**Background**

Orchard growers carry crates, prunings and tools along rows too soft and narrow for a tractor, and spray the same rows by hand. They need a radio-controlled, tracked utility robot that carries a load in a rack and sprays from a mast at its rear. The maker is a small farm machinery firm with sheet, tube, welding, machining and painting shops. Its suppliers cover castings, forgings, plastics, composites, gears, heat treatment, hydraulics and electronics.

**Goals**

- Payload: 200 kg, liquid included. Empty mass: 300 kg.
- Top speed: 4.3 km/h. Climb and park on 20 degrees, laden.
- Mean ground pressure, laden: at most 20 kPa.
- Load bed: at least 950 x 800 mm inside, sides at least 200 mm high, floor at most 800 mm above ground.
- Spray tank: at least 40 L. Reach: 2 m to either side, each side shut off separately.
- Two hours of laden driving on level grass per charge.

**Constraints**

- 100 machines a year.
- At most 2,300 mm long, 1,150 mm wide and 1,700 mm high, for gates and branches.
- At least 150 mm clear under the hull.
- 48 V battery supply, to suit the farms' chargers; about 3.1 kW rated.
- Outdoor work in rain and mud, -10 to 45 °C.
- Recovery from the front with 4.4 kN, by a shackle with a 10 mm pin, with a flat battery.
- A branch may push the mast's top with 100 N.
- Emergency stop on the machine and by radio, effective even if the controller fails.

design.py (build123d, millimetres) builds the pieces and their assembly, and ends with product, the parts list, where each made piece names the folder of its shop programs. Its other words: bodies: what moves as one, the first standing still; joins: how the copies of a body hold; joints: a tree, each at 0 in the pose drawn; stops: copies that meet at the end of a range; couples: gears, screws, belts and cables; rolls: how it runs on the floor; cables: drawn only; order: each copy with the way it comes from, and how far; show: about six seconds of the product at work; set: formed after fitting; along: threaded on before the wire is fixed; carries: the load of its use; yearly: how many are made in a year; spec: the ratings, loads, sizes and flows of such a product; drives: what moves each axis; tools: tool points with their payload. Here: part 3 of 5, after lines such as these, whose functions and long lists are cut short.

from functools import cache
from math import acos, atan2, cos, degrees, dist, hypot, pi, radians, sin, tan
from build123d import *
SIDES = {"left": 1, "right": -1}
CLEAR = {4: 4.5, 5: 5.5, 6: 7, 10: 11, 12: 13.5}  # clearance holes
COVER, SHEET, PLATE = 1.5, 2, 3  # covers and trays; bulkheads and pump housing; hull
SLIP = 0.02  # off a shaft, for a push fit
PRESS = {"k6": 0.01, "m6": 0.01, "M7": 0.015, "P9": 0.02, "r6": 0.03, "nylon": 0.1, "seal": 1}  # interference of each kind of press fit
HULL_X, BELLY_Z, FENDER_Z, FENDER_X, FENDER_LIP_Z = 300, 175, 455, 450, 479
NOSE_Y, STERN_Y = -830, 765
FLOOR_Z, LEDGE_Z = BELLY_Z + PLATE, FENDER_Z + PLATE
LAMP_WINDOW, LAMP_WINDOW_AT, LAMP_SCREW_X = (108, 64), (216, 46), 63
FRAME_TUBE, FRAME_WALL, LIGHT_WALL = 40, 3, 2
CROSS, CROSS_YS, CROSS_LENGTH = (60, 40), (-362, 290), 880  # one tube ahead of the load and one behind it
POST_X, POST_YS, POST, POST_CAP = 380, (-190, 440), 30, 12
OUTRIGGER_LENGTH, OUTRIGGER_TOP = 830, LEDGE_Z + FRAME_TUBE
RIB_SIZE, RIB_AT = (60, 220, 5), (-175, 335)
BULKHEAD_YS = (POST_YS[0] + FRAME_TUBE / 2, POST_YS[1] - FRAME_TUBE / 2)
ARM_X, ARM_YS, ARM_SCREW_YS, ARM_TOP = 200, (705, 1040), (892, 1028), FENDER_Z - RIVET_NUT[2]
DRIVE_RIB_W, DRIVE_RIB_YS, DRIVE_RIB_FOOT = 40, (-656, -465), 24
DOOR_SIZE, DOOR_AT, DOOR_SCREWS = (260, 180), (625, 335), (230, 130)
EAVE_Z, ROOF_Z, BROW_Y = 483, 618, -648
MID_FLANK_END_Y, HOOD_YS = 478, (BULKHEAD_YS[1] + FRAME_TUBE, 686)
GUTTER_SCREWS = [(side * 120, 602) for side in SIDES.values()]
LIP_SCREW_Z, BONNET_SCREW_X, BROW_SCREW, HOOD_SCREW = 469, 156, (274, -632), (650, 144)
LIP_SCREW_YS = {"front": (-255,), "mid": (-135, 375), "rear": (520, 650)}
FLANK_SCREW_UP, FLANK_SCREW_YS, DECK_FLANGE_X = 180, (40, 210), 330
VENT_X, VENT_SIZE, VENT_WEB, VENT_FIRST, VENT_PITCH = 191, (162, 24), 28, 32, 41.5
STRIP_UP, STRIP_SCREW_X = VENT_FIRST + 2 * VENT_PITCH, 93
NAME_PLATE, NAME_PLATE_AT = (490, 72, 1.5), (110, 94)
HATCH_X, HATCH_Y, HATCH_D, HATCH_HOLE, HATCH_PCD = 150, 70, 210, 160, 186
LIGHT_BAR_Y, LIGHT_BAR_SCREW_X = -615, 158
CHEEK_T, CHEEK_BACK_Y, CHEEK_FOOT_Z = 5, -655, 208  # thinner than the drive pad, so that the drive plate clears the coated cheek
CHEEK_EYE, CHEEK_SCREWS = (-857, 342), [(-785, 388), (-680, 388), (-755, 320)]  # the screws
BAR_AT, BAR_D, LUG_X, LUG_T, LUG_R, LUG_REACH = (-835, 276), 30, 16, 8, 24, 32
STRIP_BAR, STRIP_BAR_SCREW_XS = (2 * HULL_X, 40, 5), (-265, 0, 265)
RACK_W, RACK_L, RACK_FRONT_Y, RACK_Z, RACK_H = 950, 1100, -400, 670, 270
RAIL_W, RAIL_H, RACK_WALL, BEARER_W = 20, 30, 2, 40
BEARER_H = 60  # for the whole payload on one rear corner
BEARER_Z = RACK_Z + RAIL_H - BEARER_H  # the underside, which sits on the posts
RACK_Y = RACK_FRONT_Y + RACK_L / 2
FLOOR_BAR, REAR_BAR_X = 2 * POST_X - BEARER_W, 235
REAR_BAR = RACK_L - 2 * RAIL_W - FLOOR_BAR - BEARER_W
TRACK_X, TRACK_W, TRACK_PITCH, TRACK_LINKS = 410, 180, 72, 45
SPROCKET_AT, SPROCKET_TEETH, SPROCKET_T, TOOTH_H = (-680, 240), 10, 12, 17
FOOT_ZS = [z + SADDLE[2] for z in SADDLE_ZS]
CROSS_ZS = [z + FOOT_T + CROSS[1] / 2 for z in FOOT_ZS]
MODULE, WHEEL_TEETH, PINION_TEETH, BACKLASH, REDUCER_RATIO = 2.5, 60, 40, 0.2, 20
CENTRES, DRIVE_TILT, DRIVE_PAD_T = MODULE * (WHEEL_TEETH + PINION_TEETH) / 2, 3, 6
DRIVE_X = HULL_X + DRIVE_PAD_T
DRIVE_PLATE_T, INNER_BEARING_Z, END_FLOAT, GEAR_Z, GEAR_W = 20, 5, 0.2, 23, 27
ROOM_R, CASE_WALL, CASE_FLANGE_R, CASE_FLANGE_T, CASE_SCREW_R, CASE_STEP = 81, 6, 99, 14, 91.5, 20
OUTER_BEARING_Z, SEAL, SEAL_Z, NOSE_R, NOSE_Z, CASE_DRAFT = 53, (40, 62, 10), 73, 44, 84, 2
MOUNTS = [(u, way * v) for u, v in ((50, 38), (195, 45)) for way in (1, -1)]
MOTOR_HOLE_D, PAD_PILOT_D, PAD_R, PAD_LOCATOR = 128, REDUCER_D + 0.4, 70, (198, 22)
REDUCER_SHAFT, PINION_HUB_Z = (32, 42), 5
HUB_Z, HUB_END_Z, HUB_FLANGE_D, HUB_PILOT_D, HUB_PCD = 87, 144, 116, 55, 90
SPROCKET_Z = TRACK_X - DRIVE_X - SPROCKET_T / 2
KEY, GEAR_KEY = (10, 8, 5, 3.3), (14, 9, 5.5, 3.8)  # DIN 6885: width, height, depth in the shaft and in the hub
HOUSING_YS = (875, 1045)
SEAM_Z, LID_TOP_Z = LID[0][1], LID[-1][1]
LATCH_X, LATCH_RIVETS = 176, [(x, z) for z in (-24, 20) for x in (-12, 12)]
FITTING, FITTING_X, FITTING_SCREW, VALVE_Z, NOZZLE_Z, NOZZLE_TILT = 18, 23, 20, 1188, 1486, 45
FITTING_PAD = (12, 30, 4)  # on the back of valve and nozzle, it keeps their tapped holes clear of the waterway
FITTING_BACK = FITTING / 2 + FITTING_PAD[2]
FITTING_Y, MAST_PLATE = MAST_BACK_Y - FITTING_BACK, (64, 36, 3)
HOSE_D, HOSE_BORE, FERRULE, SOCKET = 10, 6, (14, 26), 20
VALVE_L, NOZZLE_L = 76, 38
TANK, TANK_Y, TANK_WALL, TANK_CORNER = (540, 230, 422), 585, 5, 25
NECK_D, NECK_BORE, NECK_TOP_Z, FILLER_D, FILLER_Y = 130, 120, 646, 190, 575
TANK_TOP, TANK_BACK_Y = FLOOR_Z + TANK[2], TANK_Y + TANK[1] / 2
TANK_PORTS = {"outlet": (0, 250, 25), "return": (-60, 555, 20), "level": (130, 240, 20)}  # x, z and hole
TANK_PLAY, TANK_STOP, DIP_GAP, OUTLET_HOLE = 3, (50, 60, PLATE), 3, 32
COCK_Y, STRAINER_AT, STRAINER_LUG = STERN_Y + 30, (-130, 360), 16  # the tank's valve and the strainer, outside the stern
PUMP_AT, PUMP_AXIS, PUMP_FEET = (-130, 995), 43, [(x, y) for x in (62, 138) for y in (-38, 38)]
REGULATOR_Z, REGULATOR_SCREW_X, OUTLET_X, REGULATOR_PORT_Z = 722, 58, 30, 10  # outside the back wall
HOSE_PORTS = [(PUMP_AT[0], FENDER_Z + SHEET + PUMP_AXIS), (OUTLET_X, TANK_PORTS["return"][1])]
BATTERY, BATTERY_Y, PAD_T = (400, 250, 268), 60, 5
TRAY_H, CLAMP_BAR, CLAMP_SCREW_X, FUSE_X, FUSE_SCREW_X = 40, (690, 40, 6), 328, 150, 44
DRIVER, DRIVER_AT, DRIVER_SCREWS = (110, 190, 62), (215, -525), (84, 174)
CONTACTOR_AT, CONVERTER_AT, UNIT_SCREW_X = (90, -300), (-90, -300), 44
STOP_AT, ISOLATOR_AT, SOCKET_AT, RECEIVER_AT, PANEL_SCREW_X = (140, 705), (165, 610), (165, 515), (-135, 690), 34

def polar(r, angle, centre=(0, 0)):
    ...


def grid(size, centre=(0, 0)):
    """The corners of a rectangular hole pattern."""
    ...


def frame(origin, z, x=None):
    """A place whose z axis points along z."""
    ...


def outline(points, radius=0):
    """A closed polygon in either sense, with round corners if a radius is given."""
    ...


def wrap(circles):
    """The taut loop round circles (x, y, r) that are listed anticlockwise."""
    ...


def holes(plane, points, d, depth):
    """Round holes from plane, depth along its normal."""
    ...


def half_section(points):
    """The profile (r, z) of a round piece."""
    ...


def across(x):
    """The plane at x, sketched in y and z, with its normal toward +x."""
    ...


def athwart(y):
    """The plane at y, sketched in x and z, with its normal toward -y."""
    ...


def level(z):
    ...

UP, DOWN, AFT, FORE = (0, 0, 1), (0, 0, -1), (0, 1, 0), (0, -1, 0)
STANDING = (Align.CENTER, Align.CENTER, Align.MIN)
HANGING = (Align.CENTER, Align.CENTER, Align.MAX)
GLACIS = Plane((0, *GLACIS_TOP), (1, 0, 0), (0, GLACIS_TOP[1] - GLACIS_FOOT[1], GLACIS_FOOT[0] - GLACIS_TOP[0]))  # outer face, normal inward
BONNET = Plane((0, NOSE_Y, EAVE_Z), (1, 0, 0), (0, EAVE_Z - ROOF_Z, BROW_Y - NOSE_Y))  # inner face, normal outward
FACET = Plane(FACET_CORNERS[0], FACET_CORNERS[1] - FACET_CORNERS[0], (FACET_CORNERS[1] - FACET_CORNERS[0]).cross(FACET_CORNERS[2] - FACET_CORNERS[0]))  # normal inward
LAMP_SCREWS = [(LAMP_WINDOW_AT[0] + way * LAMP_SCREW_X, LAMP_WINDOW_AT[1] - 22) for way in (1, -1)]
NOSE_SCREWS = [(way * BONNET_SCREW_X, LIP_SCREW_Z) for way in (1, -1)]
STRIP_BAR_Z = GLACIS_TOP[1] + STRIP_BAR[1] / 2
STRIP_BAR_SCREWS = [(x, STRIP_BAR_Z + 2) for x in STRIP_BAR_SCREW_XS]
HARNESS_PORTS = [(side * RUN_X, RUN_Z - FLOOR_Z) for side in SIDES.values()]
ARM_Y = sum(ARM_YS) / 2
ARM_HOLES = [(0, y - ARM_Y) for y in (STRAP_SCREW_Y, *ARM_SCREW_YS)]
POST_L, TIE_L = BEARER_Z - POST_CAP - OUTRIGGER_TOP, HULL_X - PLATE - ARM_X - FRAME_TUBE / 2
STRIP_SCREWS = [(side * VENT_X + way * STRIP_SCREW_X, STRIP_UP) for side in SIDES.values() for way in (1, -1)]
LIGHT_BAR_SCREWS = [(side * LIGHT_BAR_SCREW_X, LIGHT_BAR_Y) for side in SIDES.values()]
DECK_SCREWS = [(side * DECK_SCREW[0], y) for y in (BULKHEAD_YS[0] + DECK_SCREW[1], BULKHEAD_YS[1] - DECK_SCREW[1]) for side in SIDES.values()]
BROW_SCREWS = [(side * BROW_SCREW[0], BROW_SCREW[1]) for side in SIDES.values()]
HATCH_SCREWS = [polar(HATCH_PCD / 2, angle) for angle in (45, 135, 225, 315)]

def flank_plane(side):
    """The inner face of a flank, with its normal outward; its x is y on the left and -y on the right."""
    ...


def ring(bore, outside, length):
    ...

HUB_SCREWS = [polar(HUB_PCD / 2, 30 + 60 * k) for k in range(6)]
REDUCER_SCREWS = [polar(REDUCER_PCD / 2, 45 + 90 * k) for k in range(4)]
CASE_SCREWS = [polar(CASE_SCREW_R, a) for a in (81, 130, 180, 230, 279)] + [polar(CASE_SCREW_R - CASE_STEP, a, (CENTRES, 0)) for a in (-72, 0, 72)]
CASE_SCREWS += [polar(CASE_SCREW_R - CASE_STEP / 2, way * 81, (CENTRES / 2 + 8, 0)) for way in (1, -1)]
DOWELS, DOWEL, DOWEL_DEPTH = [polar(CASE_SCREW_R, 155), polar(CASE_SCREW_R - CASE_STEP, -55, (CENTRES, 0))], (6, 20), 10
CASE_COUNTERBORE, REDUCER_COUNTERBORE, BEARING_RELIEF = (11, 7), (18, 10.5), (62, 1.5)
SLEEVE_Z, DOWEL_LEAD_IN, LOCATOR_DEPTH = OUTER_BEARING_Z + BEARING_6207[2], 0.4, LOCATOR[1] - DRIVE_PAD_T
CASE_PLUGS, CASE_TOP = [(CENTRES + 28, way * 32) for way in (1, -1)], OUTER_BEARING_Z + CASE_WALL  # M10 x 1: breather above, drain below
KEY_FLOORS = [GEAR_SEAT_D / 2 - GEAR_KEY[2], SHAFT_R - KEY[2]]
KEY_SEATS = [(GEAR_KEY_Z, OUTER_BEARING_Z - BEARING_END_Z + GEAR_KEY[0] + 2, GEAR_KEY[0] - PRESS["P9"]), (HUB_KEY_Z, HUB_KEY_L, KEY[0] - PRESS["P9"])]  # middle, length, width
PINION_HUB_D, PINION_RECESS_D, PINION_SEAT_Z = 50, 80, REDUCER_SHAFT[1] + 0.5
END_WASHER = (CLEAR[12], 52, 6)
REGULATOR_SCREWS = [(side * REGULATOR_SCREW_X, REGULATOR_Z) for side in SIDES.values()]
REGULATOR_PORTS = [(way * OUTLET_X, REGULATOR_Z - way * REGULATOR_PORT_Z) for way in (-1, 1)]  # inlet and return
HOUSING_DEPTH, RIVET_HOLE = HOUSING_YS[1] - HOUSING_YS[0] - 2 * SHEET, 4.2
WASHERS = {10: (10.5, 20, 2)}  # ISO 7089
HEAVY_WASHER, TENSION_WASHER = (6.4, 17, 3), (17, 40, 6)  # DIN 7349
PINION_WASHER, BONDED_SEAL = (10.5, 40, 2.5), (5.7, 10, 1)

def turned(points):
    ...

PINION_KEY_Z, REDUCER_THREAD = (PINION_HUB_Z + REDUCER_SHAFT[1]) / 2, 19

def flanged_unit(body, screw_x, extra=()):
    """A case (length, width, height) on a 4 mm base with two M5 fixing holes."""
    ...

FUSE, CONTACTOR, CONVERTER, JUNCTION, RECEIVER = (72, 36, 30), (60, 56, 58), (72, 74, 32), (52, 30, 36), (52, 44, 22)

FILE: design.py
STUD_COVER, RELEASE = (52, 26, 16), (72, 36, 30)


def make_contactor():
    with BuildPart() as part:
        add(flanged_unit(CONTACTOR, UNIT_SCREW_X))
        with Locations((0, 0, CONTACTOR[2])):
            Box(*STUD_COVER, align=STANDING)
    return part.part


def make_brake_release():
    """Stands under the right hatch. Held up by a cord, it lifts both brakes for towing, and its switch opens the stop loop; let go, it springs back."""
    with BuildPart() as part:
        add(flanged_unit(RELEASE, FUSE_SCREW_X))
        extrude(Plane.XZ * wrap([(-22, RELEASE[2], 10), (22, RELEASE[2] + 90, 7)]), 7, both=True)
        holes(athwart(7), [(22, RELEASE[2] + 90)], 6, 14)  # the cord's eye
    return part.part


def make_converter():
    return flanged_unit(CONVERTER, UNIT_SCREW_X)


def make_junction():
    return flanged_unit(JUNCTION, PANEL_SCREW_X)


def make_receiver():
    with BuildPart() as part:
        add(flanged_unit(RECEIVER, PANEL_SCREW_X, [(0, 0, -10, 12, 10)]))
        with BuildSketch(Plane.ZX.offset(RECEIVER[1] / 2)):
            with Locations((14, 0)):
                Circle(4.5)
        extrude(amount=60)
    return part.part


def make_isolator():  # a sealed cap covers its studs
    with BuildPart() as part:
        add(flanged_unit((52, 56, 16), PANEL_SCREW_X, [(0, 0, -34, 40, 34), (0, 0, 16, 44, 8)]))
        with Locations((0, 0, 24)):
            Box(12, 44, 14, align=STANDING)
    return part.part


def make_charge_socket():
    return flanged_unit((52, 52, 10), PANEL_SCREW_X, [(0, 0, -36, 40, 36), (0, 0, 10, 46, 14)])


def make_stop_button():
    return turned([(0, -48), (9.5, -48), (9.5, -16), (11, -16), (11, 0), (15, 0), (15, 10), (9, 10), (9, 18), (20, 18), (20, 25), (12, 30), (0, 31)])


DRIVER_BODY_Y = DRIVER_SCREWS[1] / 2 - 9


def make_motor_driver():
    with BuildPart() as part:
        Box(DRIVER[0], DRIVER[1], 4, align=STANDING)
        Box(DRIVER[0], 2 * DRIVER_BODY_Y, 44, align=STANDING)
        with GridLocations(12, 0, 9, 1):
            Box(3, 2 * DRIVER_BODY_Y, DRIVER[2], align=STANDING)
        holes(Plane.XY, grid(DRIVER_SCREWS), CLEAR[5], 4)
    return part.part


LIGHT_BAR, LIGHT_BAR_Z = (296, 34, 26), 21


def make_light_bar():
    with BuildPart() as part:
        with BuildSketch(Plane.YZ):
            with Locations((0, LIGHT_BAR_Z)):
                RectangleRounded(*LIGHT_BAR[1:], 4)
        extrude(amount=LIGHT_BAR[0] / 2, both=True)
        for side in SIDES.values():
            x = LIGHT_BAR[0] / 2
            bracket = [(x, 0), (x + 19, 0), (x + 19, 3), (x + 3, 3), (x + 3, 30), (x, 30)]
            extrude(Plane.XZ * outline([(side * x, z) for x, z in bracket]), 11, both=True)
        holes(Plane.XY, [(x, 0) for x, _ in LIGHT_BAR_SCREWS], CLEAR[6], 3)
    return part.part


def make_light_lens():
    face = athwart(-LIGHT_BAR[1] / 2).shift_origin((0, -LIGHT_BAR[1] / 2, LIGHT_BAR_Z))
    with BuildPart() as part:
        with BuildSketch(face):
            RectangleRounded(LIGHT_BAR[0] - 16, 12, 3)
        extrude(amount=1)
        with BuildSketch(face):
            with GridLocations(23, 0, 12, 1):
                Circle(8)
        extrude(amount=3, taper=30)
    return part.part


LAMP_THREAD = 10


def lamp(size, screws):
    """Its face lies on z = 0, with tapped M4 holes."""
    with BuildPart() as part:
        with BuildSketch():
            RectangleRounded(size[0], size[1], 5)
        extrude(amount=size[2])
        holes(Plane.XY, screws, 4, LAMP_THREAD)
    return part.part


STRIP_LAMP, STRIP_LAMP_SCREWS = (200, 30, 14), [(way * STRIP_SCREW_X, 0) for way in (1, -1)]
WORK_LAMP, WORK_LAMP_SCREWS = (140, 72, 45), [(x - LAMP_WINDOW_AT[0], s - LAMP_WINDOW_AT[1]) for x, s in LAMP_SCREWS]


HATCH_FLANGE = 14


def make_hatch():
    r, spigot = HATCH_D / 2, HATCH_HOLE / 2 - 1
    with BuildPart() as part:
        revolve(half_section([(0, 12), (spigot - 4, 12), (spigot - 4, -10), (spigot, -10), (spigot, 0), (r, 0), (r, 9), (r - 6, HATCH_FLANGE), (spigot + 2, HATCH_FLANGE), (spigot + 2, 16), (0, 16)]), Axis.Z)
        with Locations((0, 0, 16)):
            Box(110, 12, 10, align=STANDING)
        holes(Plane.XY, HATCH_SCREWS, CLEAR[5], HATCH_FLANGE)
    return part.part


FILLER_DEEP, NECK_H = 20, NECK_TOP_Z - TANK_TOP


def make_filler_neck():
    bore, r = NECK_BORE / 2, NECK_D / 2
    return turned([(bore, 0), (r + 10, 0), (r + 10, 5), (r, 5), (r, NECK_H), (bore, NECK_H)])


def make_filler_cap():
    r, plug = FILLER_D / 2, NECK_BORE / 2
    with BuildPart() as part:
        revolve(half_section([(1.5, -FILLER_DEEP), (plug, -FILLER_DEEP), (plug, 0), (r - 4, 0), (r - 4, -FILLER_DEEP), (r, -FILLER_DEEP), (r, 0), (r - 5, 5), (1.5, 5)]), Axis.Z)
        with PolarLocations(r, 12):
            Cylinder(3, FILLER_DEEP - 2, align=HANGING)
    return part.part


def latch_half(y0, y1, rivets):
    """A base plate with its rivet holes; the wall is z = 0 and the seam y = 0."""
    with BuildPart() as part:
        extrude(outline([(-17, y0), (17, y0), (17, y1), (-17, y1)], 2), SHEET)
        holes(Plane.XY, rivets, RIVET_HOLE, SHEET)
    return part.part


def make_latch():
    with BuildPart() as part:
        add(latch_half(-34, -2, LATCH_RIVETS[:2]))
        extrude(Plane.YZ * outline([(-38, 8), (-34, SHEET), (-4, SHEET), (-4, 7), (20, 7), (20, 10), (-38, 12)]), 6, both=True)
        with Locations((0, 18.5, 5)):
            Box(12, 3, 4)
    return part.part


def make_keeper():
    with BuildPart() as part:
        add(latch_half(2, 28, LATCH_RIVETS[2:]))
        with Locations((0, 14, SHEET)):
            Box(12, 6, 4.5, align=STANDING)
    return part.part


def ferrule(place):  # a crimped hose tail that screws off by a union nut, drawn as one with its unit
    """Adds a crimp ferrule that points along the z of place."""
    extrude(place * Face(Wire.make_circle(FERRULE[0] / 2)), FERRULE[1])
    holes(Plane(place).offset(FERRULE[1] - SOCKET), [(0, 0)], HOSE_D, SOCKET)
    holes(Plane(place), [(0, 0)], HOSE_BORE, FERRULE[1])


FITTING_SCREWS, FITTING_THREAD = [(0, way * FITTING_SCREW / 2) for way in (1, -1)], 5.6
BALL_D, STEM_D, NOZZLE_PIVOT_Z, SWIVEL_Y = 12, 6, 6, -FITTING / 2 - 10


def fitting_block(length):
    with BuildPart() as part:
        Box(FITTING, FITTING, length)
        chamfer(part.edges().filter_by(Axis.Z), 2)
        with BuildSketch(athwart(FITTING_BACK)):
            Rectangle(*FITTING_PAD[:2])
        extrude(amount=FITTING_PAD[2])
        holes(athwart(FITTING_BACK), FITTING_SCREWS, 4, FITTING_THREAD)
    return part.part


def make_valve_body():
    with BuildPart() as part:
        add(fitting_block(VALVE_L))
        Sphere(BALL_D / 2, mode=Mode.SUBTRACT)
        holes(Plane.YZ, [(0, 0)], STEM_D, FITTING)
        for way in (1, -1):
            ferrule(frame((0, 0, way * VALVE_L / 2), (0, 0, way)))
        holes(level(-VALVE_L / 2), [(0, 0)], HOSE_BORE, VALVE_L)
    return part.part


def make_valve_lever():
    with BuildPart() as part:
        Sphere(BALL_D / 2 - SLIP)
        with BuildSketch(Plane.YZ):
            Circle(STEM_D / 2 - SLIP)
        extrude(amount=11)
        extrude(across(11) * wrap([(0, 0, 7), (0, 36, 4)]), 3)
        Cylinder(HOSE_BORE / 2, FITTING, mode=Mode.SUBTRACT)
    return part.part


def make_nozzle_body():
    with BuildPart() as part:
        add(fitting_block(NOZZLE_L))
        ferrule(frame((0, 0, -NOZZLE_L / 2), DOWN))
        with BuildSketch(athwart(-FITTING / 2)):
            with Locations((0, NOZZLE_PIVOT_Z)):
                Circle(5)
        extrude(amount=6)
        holes(level(-NOZZLE_L / 2), [(0, 0)], HOSE_BORE, NOZZLE_L / 2 + NOZZLE_PIVOT_Z + 3)
        holes(athwart(0), [(0, NOZZLE_PIVOT_Z)], 4, FITTING)
    return part.part


def make_nozzle_tip():
    """Swivels about y, and sprays along x through a 1.2 mm hollow-cone orifice."""
    with BuildPart() as part:
        with BuildSketch(athwart(-FITTING / 2)):
            Circle(8)
        extrude(amount=16)
        spout = [(0, 0), (4.5, 0), (4.5, 22), (6, 22), (6, 32), (3, 36), (0, 36)]
        revolve(Plane((0, SWIVEL_Y, 0), (0, 0, 1), (0, 1, 0)) * outline(spout), Axis((0, SWIVEL_Y, 0), (1, 0, 0)))
        holes(athwart(-FITTING / 2), [(0, 0)], 10.06, 6.05)
        holes(athwart(-FITTING / 2), [(0, 0)], 4, 12)
        holes(Plane.YZ, [(SWIVEL_Y, 0)], 4, 33)
        holes(Plane.YZ, [(SWIVEL_Y, 0)], 1.2, 36)
    return part.part


PUMP_HEAD, REGULATOR, ELBOW_AXIS, ELBOW_ARM = (70, 64, 70), (96, 56, 50), 22, 10


def make_pump():
    with BuildPart() as part:
        with Locations((0, 0, PUMP_AXIS)):
            Box(*PUMP_HEAD)
        fillet(part.edges().filter_by(Axis.X), 10)
        with BuildSketch(across(PUMP_HEAD[0] / 2)):
            with Locations((0, PUMP_AXIS)):
                Circle(31)
        extrude(amount=130)
        with Locations((100, 0, 0)):
            Box(96, 92, 4, align=STANDING)
            Box(50, 40, 22, align=STANDING)
        holes(Plane.XY, PUMP_FEET, CLEAR[5], 4)
        ferrule(frame((0, 0, PUMP_AXIS + PUMP_HEAD[2] / 2), UP))
        ferrule(frame((0, -PUMP_HEAD[1] / 2, PUMP_AXIS), FORE))
        holes(level(PUMP_AXIS - 3), [(0, 0)], HOSE_BORE, PUMP_HEAD[2] / 2 + 3)
        holes(athwart(3), [(0, PUMP_AXIS)], HOSE_BORE, PUMP_HEAD[1])
    return part.part


STRAINER_HEAD, STRAINER_BOWL, STAND_OFF = (44, 36), (38, 80), COCK_Y - STERN_Y


def make_strainer():
    """On a wall at y = 0, with its inlet toward +x and its outlet on top; the bowl screws off by hand."""
    (width, height), (d, length) = STRAINER_HEAD, STRAINER_BOWL
    with BuildPart() as part:
        with BuildSketch(Plane.XZ):
            with Locations((0, STRAINER_LUG)):
                RectangleRounded(2 * PANEL_SCREW_X + 16, 24, 5)
        extrude(amount=-4)
        Box(width, STAND_OFF + width / 2, height, align=(Align.CENTER, Align.MIN, Align.CENTER))
        with Locations((0, STAND_OFF, -height / 2)):
            Cylinder(d / 2, length, align=HANGING)
            Cylinder(d / 2 - 3, length - 3, align=HANGING, mode=Mode.SUBTRACT)
        ferrule(frame((width / 2, STAND_OFF, 0), (1, 0, 0)))
        ferrule(Pos(0, STAND_OFF, height / 2))
        holes(across(8), [(STAND_OFF, 0)], HOSE_BORE, width / 2 - 8)
        holes(level(-height / 2), [(11, STAND_OFF)], HOSE_BORE + 1, height / 2 + 4)
        holes(level(-height / 2), [(0, STAND_OFF)], HOSE_BORE, height)
        holes(athwart(4), [(way * PANEL_SCREW_X, STRAINER_LUG) for way in (1, -1)], CLEAR[5], 4)
    return part.part


def make_regulator():
    """On a wall at y = 0, which its inlet and relief return pass through; two outlets on top, the setting knob below, the gauge behind."""
    y, z = REGULATOR[1] / 2, REGULATOR[2] / 2
    inlet, relief = ((x, height - REGULATOR_Z) for x, height in REGULATOR_PORTS)
    with BuildPart() as part:
        with BuildSketch(Plane.XZ):
            RectangleRounded(2 * REGULATOR_SCREW_X + 16, 24, 5)
        extrude(amount=-4)
        with Locations((0, y, 0)):
            Box(*REGULATOR)
        with Locations((0, y + 8, -z)):
            Cylinder(16, 36, align=HANGING)
        with BuildSketch(athwart(2 * y)):
            Circle(24)
        extrude(amount=-16)
        for x, height in (inlet, relief):
            ferrule(frame((x, 0, height), FORE))
            ferrule(Pos(x, y, z))
        holes(athwart(y), [inlet], HOSE_BORE, y)
        holes(athwart(10), [relief], HOSE_BORE, 10)
        holes(across(-OUTLET_X - 4), [(y, inlet[1])], HOSE_BORE + 2, 2 * OUTLET_X + 8)
        holes(level(inlet[1]), [(side * OUTLET_X, y) for side in SIDES.values()], HOSE_BORE, z)
        holes(athwart(4), [(x, 0) for x, _ in REGULATOR_SCREWS], CLEAR[5], 4)
    return part.part


def make_tank_elbow():
    with BuildPart() as part:
        r = TANK_PORTS["return"][2] / 2
        revolve(half_section([(0, -TANK_WALL), (r, -TANK_WALL), (r, 0), (19, 0), (19, 4), (ELBOW_ARM + 1, 4), (ELBOW_ARM + 1, 32), (0, 32)]), Axis.Z)
        extrude(across(0) * Face(Wire.make_circle(FERRULE[0] / 2)).moved(Pos(0, ELBOW_AXIS)), ELBOW_ARM)
        ferrule(frame((ELBOW_ARM, 0, ELBOW_AXIS), (1, 0, 0)))
        holes(level(-TANK_WALL), [(0, 0)], 12, TANK_WALL + ELBOW_AXIS + 4)
        holes(Plane.YZ, [(0, ELBOW_AXIS)], HOSE_BORE, ELBOW_ARM)
    return part.part


PIPE_THREAD, BOSS_ZS, BOSS_THREAD = (16.66, 1.337), (-9, 7), 12  # G3/8


def make_outlet_boss():
    """Spin welded from outside, with a tail for the dip hose inside the tank."""
    bore, r, (low, high) = PIPE_THREAD[0] / 2, TANK_PORTS["outlet"][2] / 2, BOSS_ZS
    with BuildPart() as part:
        inside = [(bore, high), (bore, high - BOSS_THREAD), (HOSE_BORE / 2, high - BOSS_THREAD), (HOSE_BORE / 2, low)]
        revolve(half_section([*inside, (r, low), (r, 0), (19, 0), (19, 3), (r, high)]), Axis.Z)
        ferrule(frame((0, 0, low), DOWN))
    return part.part


COCK, COCK_BALL_D = 32, 18
COCK_REACH = COCK_Y - TANK_BACK_Y - BOSS_ZS[1]  # from the ball to the shoulder of its nipple


def make_cock_body():
    """Three-way valve: the tank's nipple lies along -y, the pump's port on top, and the drain's below."""
    with BuildPart() as part:
        Box(COCK, COCK, COCK)
        chamfer(part.edges().filter_by(Axis.Y), 6)
        for d, length in ((PIPE_THREAD[0] + 2, COCK_REACH), (PIPE_THREAD[0], COCK_REACH + BOSS_THREAD - 2)):
            extrude(athwart(0) * Face(Wire.make_circle(d / 2)), length)
        for way in (1, -1):
            ferrule(frame((0, 0, way * COCK / 2), (0, 0, way)))
        Sphere(COCK_BALL_D / 2, mode=Mode.SUBTRACT)
        holes(athwart(0), [(0, 0)], HOSE_BORE + 2, COCK_REACH + BOSS_THREAD)
        holes(level(-COCK / 2), [(0, 0)], HOSE_BORE, COCK)
        holes(athwart(COCK / 2), [(0, 0)], STEM_D + 2, COCK / 2)
    return part.part


def make_cock_lever():
    """Its ball has an L-port: up feeds the pump, sideways shuts, down drains."""
    with BuildPart() as part:
        Sphere(COCK_BALL_D / 2 - SLIP)
        extrude(athwart(0) * Face(Wire.make_circle(STEM_D / 2 + 1 - SLIP)), -COCK / 2 - 3)
        extrude(athwart(COCK / 2 + 3) * wrap([(0, 0, 9), (0, 48, 6)]), 4, dir=AFT)
        holes(athwart(4), [(0, 0)], HOSE_BORE + 2, COCK / 2)
        holes(Plane.XY, [(0, 0)], HOSE_BORE, COCK / 2)
    return part.part


FLOAT_R, TANK_SEAL_T = 8.5, 3

def make_tank_seal():
    bore, hole = FLOAT_R - PRESS["seal"] / 2, TANK_PORTS["level"][2] / 2
    inside = [(bore, -TANK_WALL - 3), (hole, -TANK_WALL - 3), (hole + 1.5, -TANK_WALL), (hole, -TANK_WALL)]
    return turned([*inside, (hole, 0), (16, 0), (16, TANK_SEAL_T), (bore, TANK_SEAL_T)])


def make_level_switch():
    return turned([(0, -65), (FLOAT_R - 1, -65), (FLOAT_R, -63), (FLOAT_R, TANK_SEAL_T), (16, TANK_SEAL_T), (16, 10), (6, 10), (6, 18), (0, 18)])


def bends(corners, radius):
    """Rounds a run of hose or cable: for each corner, the start, middle and end of its bend. A short leg takes a tighter one."""
    corners = [Vector(p) for p in corners]
    legs = [b - a for a, b in zip(corners, corners[1:])]
    halves = [0, *(tan(radians(a.get_angle(b)) / 2) for a, b in zip(legs, legs[1:])), 0]
    room = [(leg.length - 1) / (halves[k] + halves[k + 1]) for k, leg in enumerate(legs)]
    arcs = []
    for k, corner in enumerate(corners[1:-1]):
        a, b, r = legs[k].normalized(), legs[k + 1].normalized(), min(radius, room[k], room[k + 1])
        arcs.append((corner - a * r * halves[k + 1], corner + (b - a).normalized() * r * (hypot(1, halves[k + 1]) - 1), corner + b * r * halves[k + 1]))
    return arcs


def hose(*corners, radius=45):
    """From the mouth of one ferrule to that of another, with both ends pushed home."""
    start, second, last, end = (Vector(corners[k]) for k in (0, 1, -2, -1))
    here = start - (second - start).normalized() * SOCKET
    with BuildPart() as part:
        with BuildSketch(Plane(here, z_dir=second - start)):
            Circle(HOSE_D / 2)
            Circle(HOSE_BORE / 2, mode=Mode.SUBTRACT)
        with BuildLine() as path:
            for arc in bends(corners, radius):
                Line(here, arc[0])
                ThreePointArc(*arc)
                here = arc[2]
            Line(here, end + (end - last).normalized() * SOCKET)
        sweep(path=path.line)
    return part.part


ELBOW_Y, ELBOW_MOUTH = TANK_BACK_Y + ELBOW_AXIS, ELBOW_ARM + FERRULE[1]
VALVE_MOUTH, COCK_MOUTH = VALVE_L / 2 + FERRULE[1], COCK / 2 + FERRULE[1]
COCK_AT = (TANK_PORTS["outlet"][0], COCK_Y, TANK_PORTS["outlet"][1])
REGULATOR_MOUTH_Y, DIP_Z = HOUSING_YS[1] - FERRULE[1], FLOOR_Z + TANK_WALL + DIP_GAP


def make_dip_hose():
    """Draws from the middle of the tank's floor, and leaves 0.4 litres."""
    x, _, z = COCK_AT
    return hose((x, TANK_BACK_Y + BOSS_ZS[0] - FERRULE[1], z), (x, TANK_Y, z), (x, TANK_Y, DIP_Z + SOCKET), radius=40)


def make_drain_hose():
    """It ends below the tank's floor, so that it siphons the tank empty."""
    x, y, z = COCK_AT
    with BuildPart() as part:
        with Locations((x, y, BELLY_Z)):
            add(ring(HOSE_BORE, HOSE_D, z - COCK_MOUTH + SOCKET - BELLY_Z))
    return part.part


def make_tank_hose():
    (x, y, z), (end, high) = COCK_AT, STRAINER_AT
    return hose((x, y, z + COCK_MOUTH), (x, y, high), (end + STRAINER_HEAD[0] / 2 + FERRULE[1], y, high))


def make_suction_hose():
    (x, low), (_, high) = STRAINER_AT, HOSE_PORTS[0]
    return hose((x, COCK_Y, low + STRAINER_HEAD[1] / 2 + FERRULE[1]), (x, COCK_Y, high), (x, PUMP_AT[1] - PUMP_HEAD[1] / 2 - FERRULE[1], high))


def make_pressure_hose():
    low, (x, z) = HOSE_PORTS[0][1] + PUMP_HEAD[2] / 2 + FERRULE[1], REGULATOR_PORTS[0]
    return hose((*PUMP_AT, low), (*PUMP_AT, low + 40), (x, 915, z), (x, REGULATOR_MOUTH_Y, z))


def make_return_hose():
    (x, high), (end, low, _) = REGULATOR_PORTS[1], TANK_PORTS["return"]
    return hose((x, REGULATOR_MOUTH_Y, high), (x, 950, high), (x, 950, low), (x, ELBOW_Y, low), (end + ELBOW_MOUTH, ELBOW_Y, low))


FEED_Z = LID_TOP_Z + 32


def feed_hose(side, *loop):
    """Rises behind the lid and crosses over it, so that the lid comes off sideways."""
    outlet, valve = (side * OUTLET_X, HOUSING_YS[1] + REGULATOR[1] / 2), (side * FITTING_X, FITTING_Y)
    start = REGULATOR_Z + REGULATOR[2] / 2 + FERRULE[1]
    return hose((*outlet, start), (*outlet, FEED_Z), *loop, (*valve, VALVE_Z - VALVE_MOUTH - 30), (*valve, VALVE_Z - VALVE_MOUTH), radius=55)


def make_left_feed_hose():
    return feed_hose(1, (25, 880, FEED_Z))


def make_right_feed_hose():
    return feed_hose(-1, (-5, 965, FEED_Z), (-70, 900, 995))


def make_nozzle_hose():
    low, high = VALVE_Z + VALVE_MOUTH, NOZZLE_Z - NOZZLE_L / 2 - FERRULE[1]
    return hose(*[(x, 0, z) for x, z in ((FITTING_X, low), (FITTING_X, low + 18), (40, 1312), (18, 1370), (FITTING_X, high - 18), (FITTING_X, high))], radius=90)


# ---------------------------------------------------------------- where each copy stands, how it is joined, and when it goes in

PLACES, CLINCHED, BODIES = {}, {}, {"chassis": []}
JOINS, JOINTS, COUPLES, STOPS, DRIVES, ORDER = [], [], [], [], [], []
ORIGIN = Location()


def place(name, *locations):
    """Books copies of a piece, and gives their names."""
    booked = PLACES.setdefault(name, [])
    booked += locations
    return [f"{name}-{k + 1}" for k in range(len(booked) - len(locations), len(booked))]


def placed(name, piece):
    return [at * piece for at in PLACES[name]]


def where(copy):
    name, _, number = copy.rpartition("-")
    return PLACES[name][int(number) - 1]


def seats(plane, points, lift=0):
    """Screw seats at points of a plane, lift above it."""
    return [plane.location * Pos(*p, lift) for p in points]


def flipped(locations, depth):
    """The same axes, from the far side of what is depth thick."""
    return [at * Pos(0, 0, -depth) * Rot(180, 0, 0) for at in locations]


def join(how, these, those):
    JOINS.extend([a, b, how] for a in these for b in those)


def clinch(d, screws, grip, host):
    """Self-clinching nuts in the host, grip behind the heads of the screws."""
    nuts = place(f"Clinch nut M{d}", *flipped([where(s) for s in screws], grip))
    CLINCHED.setdefault(host[0], []).extend(nuts)
    join("press", nuts, host)
    return screws


def washered(name, locations, washer="Washer M10", size=WASHERS[10]):
    """Washers on the seats, and screws on the washers."""
    return place(washer, *locations), place(name, *[at * Pos(0, 0, size[2]) for at in locations])


def put(copies, way=None, travel=40):
    """Steps that bring copies in from one way, or each along its own z axis (1) or against it (-1)."""
    steps = {}
    for copy in copies:
        axis = way if isinstance(way, tuple) else Plane(where(copy)).z_dir * (way or 1)
        steps.setdefault(tuple(round(v, 4) + 0.0 for v in axis), []).append(copy)
    return [{"put": names, "from": list(axis), "travel": travel} for axis, names in steps.items()]


def led(copies, *moves):
    """Steps that bring copies in round corners; the moves lead from their place outward."""
    return [{"put": list(copies), "path": [list(move) for move in moves]}]


def first(copies):
    return [{"put": list(copies)}]


def unit(name, steps, way, travel):
    """Builds a group aside, and brings it in."""
    return [{"group": name, "steps": steps}, {"put": ["@" + name], "from": [round(v, 4) for v in way], "travel": travel}]


def nutted(host):
    return first(host) + put(CLINCHED.get(host[0], []), travel=15)


def sheet_unit(host, way, travel):
    return unit(host[0].lower().replace("-", " "), nutted(host), way, travel)


def hinge(name, copies, at, axis=(1, 0, 0), on="chassis", **more):
    BODIES[name] = copies
    JOINTS.append({"name": name, "type": "hinge", "on": on, "moves": name, "at": list(at), "axis": list(axis), **more})


def sideways(x, y, z):
    """A place at x for a piece that is sketched in y and z, with its z axis toward +x."""
    return frame((x, y, z), (1, 0, 0))


def outward(side, x):
    """The plane at x on that side, with its normal outward; it is sketched in y and in z times side."""
    return Plane(frame((side * x, 0, 0), (side, 0, 0)))


def on_side(side, x, points):
    return seats(outward(side, x), [(y, side * z) for y, z in points])


CROSSWISE, UPRIGHT = Rot(0, 0, 90), Rot(90, 0, 0)

# Hull
hull_floor = place("Hull floor", ORIGIN)
hull_sides = {side: place(f"{name.title()} hull side", ORIGIN) for name, side in SIDES.items()}
walls = hull_sides[1] + hull_sides[-1]
cross_members = place("Cross member", *[Pos(0, y, z) * CROSSWISE for y, z in zip(CROSS_YS, CROSS_ZS)])
bulkheads = place("Bulkhead", Pos(0, BULKHEAD_YS[0], FLOOR_Z), Pos(0, BULKHEAD_YS[1], FLOOR_Z) * Rot(0, 0, 180))
gutters = place("Gutter", Pos(0, BULKHEAD_YS[0], 0), Pos(0, BULKHEAD_YS[1], 0) * Rot(0, 0, 180))
gutter_screws = [s for g in gutters for s in clinch(5, place("Unit screw, nylon patch", *[where(g) * frame((x, SHEET, z), AFT) for x, z in GUTTER_SCREWS]), SHEET + COVER, [g])]
outriggers = place("Outrigger", *[Pos(0, y, LEDGE_Z + FRAME_TUBE / 2) * CROSSWISE for y in POST_YS])
tail_arms = place("Tail arm", *[Pos(side * ARM_X, ARM_Y, ARM_TOP - FRAME_TUBE / 2) for side in SIDES.values()])
tail_ties = place("Tail tie", *[Pos(side * (HULL_X - PLATE - TIE_L / 2), STERN_Y - PLATE - FRAME_TUBE / 2, ARM_TOP - FRAME_TUBE / 2) * CROSSWISE for side in SIDES.values()])
TANK_CORNERS = zip((45, -45, 135, -135), grid([v - 2 * TANK_CORNER for v in TANK[:2]], (0, TANK_Y)))
tank_stops = place("Tank stop", *[frame((*polar(TANK_CORNER + TANK_PLAY, angle, at), FLOOR_Z + TANK_STOP[1] / 2), (*polar(1, angle), 0), (*polar(1, angle + 90), 0)) for angle, at in TANK_CORNERS])
rivet_nuts = []
for side, arm, tie in zip(SIDES.values(), tail_arms, tail_ties):
    rivet_nuts += place("Rivet nut", Pos(side * ARM_X, POST_YS[1], OUTRIGGER_TOP), *[Pos(side * ARM_X, ARM_Y + y, ARM_TOP) for _, y in ARM_HOLES])
    join("stake", rivet_nuts[-4:-3], outriggers[1:])  # a pull on its thread upsets it behind the wall
    join("stake", rivet_nuts[-3:], [arm])
    join("weld", [tie], [arm] + hull_sides[side] + hull_floor)
battery_tray = place("Battery tray", Pos(0, BATTERY_Y, FLOOR_Z))
POST_POINTS = [(side * POST_X, y) for y in POST_YS for side in SIDES.values()]
posts = place("Post", *[Pos(*p, OUTRIGGER_TOP + POST_L / 2) * UPRIGHT for p in POST_POINTS])
post_caps = place("Post cap", *[Pos(*p, BEARER_Z - POST_CAP) for p in POST_POINTS])
harness_grommets = place("Large grommet", *[where(bulkhead) * frame((x, 0, z), AFT) for bulkhead in bulkheads for x, z in HARNESS_PORTS])
join("snap", harness_grommets[:2], bulkheads[:1])
join("snap", harness_grommets[2:], bulkheads[1:])
join("weld", hull_floor + cross_members + bulkheads + outriggers, walls)
join("weld", bulkheads + tail_arms + tank_stops + battery_tray, hull_floor)
for k, post in enumerate(posts):
    join("weld", [post], [outriggers[k // 2], post_caps[k]])


def drive_frame(side, x=DRIVE_X, tilt=DRIVE_TILT):
    return frame((side * x, *SPROCKET_AT), (side, 0, 0), (0, *polar(1, tilt)))


feet, pads, ribs, drive_ribs, doors, door_screws = [], [], [], [], [], []
for side in SIDES.values():
    feet += place("Cross foot", *[Pos(side * TRACK_X, y, z) for y, z in zip(CROSS_YS, FOOT_ZS)])
    pads += place("Drive pad", drive_frame(side, HULL_X))
    ribs += place("Hull rib", *on_side(side, HULL_X, [RIB_AT]))
    doors += place("Side door", *on_side(side, HULL_X, [DOOR_AT]))
    door_screws += clinch(6, place("Cover screw, nylon patch", *on_side(side, HULL_X + COVER, grid(DOOR_SCREWS, DOOR_AT))), COVER + PLATE, hull_sides[side])
    for end in ("Front", "Rear"):
        drive_ribs += place(f"{end} drive rib", Pos(side * (HULL_X - PLATE - DRIVE_RIB_W / 2), 0, 0))
    join("weld", [pads[-1], ribs[-1]], hull_sides[side])
    join("weld", drive_ribs[-2:], hull_sides[side] + hull_floor)
    JOINS += [[foot, member, "weld"] for foot, member in zip(feet[-2:], cross_members)]

# Bumper
cheeks = place("Cheek", sideways(HULL_X, 0, 0), sideways(-HULL_X - CHEEK_T, 0, 0))
cheek_washers, cheek_screws = washered("Cover screw, nylon patch", [at for side in SIDES.values() for at in flipped(on_side(side, HULL_X, CHEEK_SCREWS), PLATE)], "Heavy washer", HEAVY_WASHER)
tow_bar = place("Tow bar", sideways(0, *BAR_AT))
tow_lugs = place("Tow lug", sideways(LUG_X, *BAR_AT), sideways(-LUG_X - LUG_T, *BAR_AT))
bar_screws = place("Axle screw, thread lock", *[at for side in SIDES.values() for at in on_side(side, HULL_X + CHEEK_T, [BAR_AT])])
bumper_strip = place("Bumper strip", frame((0, NOSE_Y, STRIP_BAR_Z), FORE))
bumper_screws = clinch(6, place("Long cover screw, nylon patch", *seats(athwart(NOSE_Y), STRIP_BAR_SCREWS, STRIP_BAR[2])), STRIP_BAR[2] + PLATE, hull_floor)
join("weld", tow_lugs, tow_bar)

# Covers
bonnet, deck, rear_hood = place("Bonnet", ORIGIN), place("Deck", ORIGIN), place("Rear hood", ORIGIN)
mirrored = lambda v: Vector(-v.X, v.Y, v.Z)
facets = place("Facet", FACET.offset(-COVER).location, Plane(mirrored(FACET.origin), mirrored(FACET.x_dir), -mirrored(FACET.z_dir)).location)
hood_ends = place("Hood end", frame((HULL_X, HOOD_YS[1], LEDGE_Z), FORE), frame((-HULL_X, HOOD_YS[1] - COVER, LEDGE_Z), AFT, (-1, 0, 0)))
tail_cover = place("Tail cover", Pos(0, HOOD_YS[1], 0))
join("weld", hood_ends + tail_cover, rear_hood)
join("weld", hood_ends, tail_cover)
front_flanks, fender_tips, mid_flanks, name_plates, flank_screws = [], [], [], [], []
lip_screws = {part: [] for part in LIP_SCREW_YS}
for (name, side), facet in zip(SIDES.items(), facets):
    front_flanks += place(f"{name.title()} front flank", ORIGIN)
    fender_tips += place(f"{name.title()} fender tip", ORIGIN)
    mid_flanks += place(f"{name.title()} mid flank", ORIGIN)
    name_plates += place("Name plate", *seats(flank_plane(side), [(side * NAME_PLATE_AT[0], NAME_PLATE_AT[1])], COVER))
    flank_screws += clinch(6, place("Cover screw, nylon patch", *seats(flank_plane(side), [(side * y, FLANK_SCREW_UP) for y in FLANK_SCREW_YS], COVER)), 2 * COVER, deck)
    for part, ys in LIP_SCREW_YS.items():
        lip_screws[part] += clinch(6, place("Cover screw, nylon patch", *on_side(side, FENDER_X + COVER, [(y, LIP_SCREW_Z) for y in ys])), COVER + PLATE, hull_sides[side])
    join("weld", [facet], bonnet + front_flanks[-1:] + fender_tips[-1:])
    join("weld", front_flanks[-1:], bonnet)
    join("glue", name_plates[-1:], mid_flanks[-1:])
nose_screws = clinch(6, place("Cover screw, nylon patch", *seats(athwart(NOSE_Y), NOSE_SCREWS, COVER)), COVER + PLATE, hull_floor)
brow_screws = clinch(6, place("Cover screw, nylon patch", *seats(level(ROOF_Z + COVER), BROW_SCREWS)), COVER, bonnet)
hood_seats = [at for side in SIDES.values() for at in seats(flank_plane(side), [(side * HOOD_SCREW[0], HOOD_SCREW[1])], COVER)]
hood_screws = clinch(6, place("Cover screw, nylon patch", *hood_seats), COVER, rear_hood)
deck_screws = [s for k in (0, 1) for s in clinch(6, place("Cover screw, nylon patch", *seats(level(ROOF_Z + COVER), DECK_SCREWS[2 * k:2 * k + 2])), COVER + SHEET, bulkheads[k:k + 1])]
hatches = place("Hatch", *[Pos(side * HATCH_X, HATCH_Y, ROOF_Z + COVER) for side in SIDES.values()])
hatch_screws = clinch(5, place("Hatch screw, nylon patch", *[where(hatch) * Pos(*p, HATCH_FLANGE) for hatch in hatches for p in HATCH_SCREWS]), HATCH_FLANGE + COVER, deck)

# Lamps
light_bar = place("Light bar", Pos(0, LIGHT_BAR_Y, ROOF_Z + COVER)) + place("Light bar lens", Pos(0, LIGHT_BAR_Y, ROOF_Z + COVER))
light_bar_screws = clinch(6, place("Cover screw, nylon patch", *seats(level(ROOF_Z + COVER), LIGHT_BAR_SCREWS, 3)), COVER + 3, bonnet)
bonnet_grommet = place("Lead grommet", Pos(0, LIGHT_BAR_Y + 45, ROOF_Z))
strip_lamps = place("Strip lamp", *flipped(seats(BONNET, [(side * VENT_X, STRIP_UP) for side in SIDES.values()]), 0))
strip_screws = place("Long small screw, nylon patch", *seats(BONNET, STRIP_SCREWS, COVER))
work_lamp = place("Work lamp", *seats(GLACIS, [LAMP_WINDOW_AT], PLATE))
work_lamp_screws = place("Long small screw, nylon patch", *flipped(seats(GLACIS, LAMP_SCREWS), 0))
join("snap", bonnet_grommet, bonnet)
join("glue", light_bar[1:], light_bar[:1])  # bonded in by the lamp's maker

# Rack
RAIL_X, RAIL_Y, RAIL_ZS = (RACK_W - RAIL_W) / 2, (RACK_L - RAIL_W) / 2, (RACK_Z + RAIL_H / 2, RACK_Z + RACK_H - RAIL_H / 2)
CROSS_BAR_Y = RACK_FRONT_Y + RAIL_W + FLOOR_BAR + BEARER_W / 2
side_rails = place("Side rail", *[Pos(side * RAIL_X, RACK_Y, z) * Rot(0, 0, 90 - 90 * side) for z in RAIL_ZS for side in (1, -1)])
end_rails = place("End rail", *[Pos(0, RACK_Y + way * RAIL_Y, z) * Rot(0, 0, 90 * way) for z in RAIL_ZS for way in (1, -1)])
side_uprights = place("Upright", *[Pos(side * RAIL_X, RACK_Y + k * (RACK_L - RAIL_H) / 2, RACK_Z + RACK_H / 2) * UPRIGHT for side in (1, -1) for k in (-1, 0, 1)])
end_uprights = place("Upright", *[Pos(0, RACK_Y + way * RAIL_Y, RACK_Z + RACK_H / 2) * CROSSWISE * UPRIGHT for way in (1, -1)])
bearers = place("Bearer", *[Pos(side * POST_X, RACK_Y, BEARER_Z + BEARER_H / 2) for side in (1, -1)])
cross_bar = place("Floor bar", Pos(0, CROSS_BAR_Y, RAIL_ZS[0]) * CROSSWISE)
centre_bar = place("Floor bar", Pos(0, RACK_FRONT_Y + RAIL_W + FLOOR_BAR / 2, RAIL_ZS[0]))
rear_bars = place("Rear bar", *[Pos(side * REAR_BAR_X, CROSS_BAR_Y + (BEARER_W + REAR_BAR) / 2, RAIL_ZS[0]) for side in (1, -1)])
rack_washers, rack_screws = washered("Rack screw, thread lock", seats(level(BEARER_Z + FRAME_WALL), POST_POINTS))
for k in (0, 1):
    join("weld", side_rails[2 * k:2 * k + 2], end_rails[2 * k:2 * k + 2])
    join("weld", side_uprights[3 * k:3 * k + 3], side_rails[k::2])
    join("weld", end_uprights[k:k + 1], end_rails[k::2])
join("weld", bearers, end_rails[:2] + cross_bar)
join("weld", centre_bar, end_rails[1:2] + cross_bar)
join("weld", rear_bars, end_rails[:1] + cross_bar)


def bearing(kind, at):
    return place(f"{kind} bearing inner ring", at), place(f"{kind} bearing outer ring", at)


def final_drive(name, side):
    """Gearmotor, spur stage, output shaft and sprocket of one side; gives the sprocket and the steps that fit them."""
    out, back = (side, 0, 0), (-side, 0, 0)
    case, axle = drive_frame(side), drive_frame(side, tilt=0)
    motor = case * Pos(CENTRES, 0, 0)
    reducer, output, stator, rotor, brake = (place(piece, motor) for piece in ("Reducer case", "Reducer output", "Motor stator", "Motor rotor", "Motor brake"))
    plate, gear_case = place("Drive plate", case), place("Gear case", case)
    reducer_screws = place("Reducer screw, thread lock", *seats(Plane(motor), REDUCER_SCREWS, DRIVE_PLATE_T - REDUCER_COUNTERBORE[1]))
    case_screws = place("Case screw, thread lock", *flipped(seats(Plane(case), CASE_SCREWS, CASE_COUNTERBORE[1]), 0))
    (u0, v0), (u1, v1) = DOWELS
    pins = seats(Plane(case), DOWELS, DRIVE_PLATE_T - DOWEL_DEPTH)
    dowels = place("Dowel", pins[0]) + place("Diamond pin", pins[1] * Rot(0, 0, degrees(atan2(v1 - v0, u1 - u0))))
    locator = place("Locating dowel", *seats(Plane(case), [PAD_LOCATOR], -DRIVE_PAD_T))
    upper, lower = seats(Plane(case), CASE_PLUGS[::side], CASE_TOP)
    plugs = place("Breather", upper) + place("Case plug", lower * Pos(0, 0, 8 - CASE_WALL))
    mount_washers, mount_screws = washered("Drive screw, thread lock", flipped(seats(Plane(case), MOUNTS), DRIVE_PAD_T + PLATE))
    pinion, pinion_key = place("Pinion", motor), place("Pinion key", motor * Pos(REDUCER_SHAFT[0] / 2 - KEY[2], 0, PINION_KEY_Z))
    pinion_washer = place("Pinion washer", motor * Pos(0, 0, PINION_SEAT_Z))
    pinion_screw = place("Pinion screw, thread lock", motor * Pos(0, 0, PINION_SEAT_Z + PINION_WASHER[2]))
    shaft, gear, hub = (place(piece, axle) for piece in ("Output shaft", "Gear wheel", "Sprocket hub"))
    keys = [key for piece, floor, (z, _, _) in zip(("Gear key", "Hub key"), KEY_FLOORS, KEY_SEATS) for key in place(piece, axle * Pos(floor, 0, z))]
    inner, outer = (bearing("Output", axle * Pos(0, 0, z)) for z in (INNER_BEARING_Z, OUTER_BEARING_Z))
    seal, sprocket = place("Shaft seal", axle * Pos(0, 0, SEAL_Z)), place("Sprocket", axle * Pos(0, 0, SPROCKET_Z))
    sleeve = place("Seal sleeve", axle * Pos(0, 0, SLEEVE_Z))
    sprocket_washers, sprocket_screws = washered("Drive screw, thread lock", seats(Plane(axle), HUB_SCREWS, SPROCKET_Z + SPROCKET_T))
    end_washer, end_screw = place("End washer", axle * Pos(0, 0, HUB_END_Z)), place("End screw, thread lock", axle * Pos(0, 0, HUB_END_Z + END_WASHER[2]))
    join("press", inner[0] + outer[0] + keys[1:] + gear, shaft)
    join("press", dowels + locator, plate)
    join("press", seal, gear_case)
    join("press", pinion_key + pinion, output)

    hinge(f"{name} sprocket", shaft + gear + sleeve + hub + keys + inner[0] + outer[0] + sprocket + sprocket_washers + sprocket_screws + end_washer + end_screw, (side * TRACK_X, *SPROCKET_AT))
    hinge(f"{name} pinion", output + pinion + pinion_key + pinion_washer + pinion_screw, motor.position)
    hinge(f"{name} rotor", rotor, motor.position)
    COUPLES.append({"follows": f"{name} pinion", "drive": f"{name} sprocket", "ratio": -WHEEL_TEETH / PINION_TEETH, "between": pinion + gear})
    COUPLES.append({"follows": f"{name} rotor", "drive": f"{name} pinion", "ratio": REDUCER_RATIO, "between": rotor + output, "unit": True})
    DRIVES.append({"joint": f"{name} sprocket", "by": stator + rotor, "rated": 130, "peak": 250, "speed": 600, "brake": True})

    radial = tuple(Plane(motor).x_dir)
    steps = first(reducer + output + stator + rotor + brake) + put(plate, travel=60) + put(reducer_screws) + put(dowels) + put(locator, -1, 20)
    steps += [{"put": pinion_key, "path": [[7 * v for v in radial], [60 * side, 0, 0]]}] + put(pinion, travel=60) + put(pinion_washer) + put(pinion_screw)
    shaft_steps = first(shaft) + put(keys[:1], AFT) + put(gear, back, 60) + put(inner[0] + inner[1], back) + put(outer[0] + outer[1], out, 100)
    steps += unit(f"{name} output shaft", shaft_steps, out, 60) + put(gear_case, out, 130) + put(case_screws) + put(plugs) + put(sleeve, travel=80) + put(seal, travel=80)
    steps += put(keys[1:], AFT) + put(hub, travel=60) + put(sprocket, travel=60) + put(sprocket_washers) + put(sprocket_screws) + put(end_washer) + put(end_screw)
    steps = unit(f"{name} drive", steps, out, 460)
    for copies in (mount_washers, mount_screws):  # the drive hangs in its pilot while a straight driver reaches across the empty hull
        steps += led(copies, (-250 * side, 0, 0), (0, 0, 400))
    return sprocket, steps
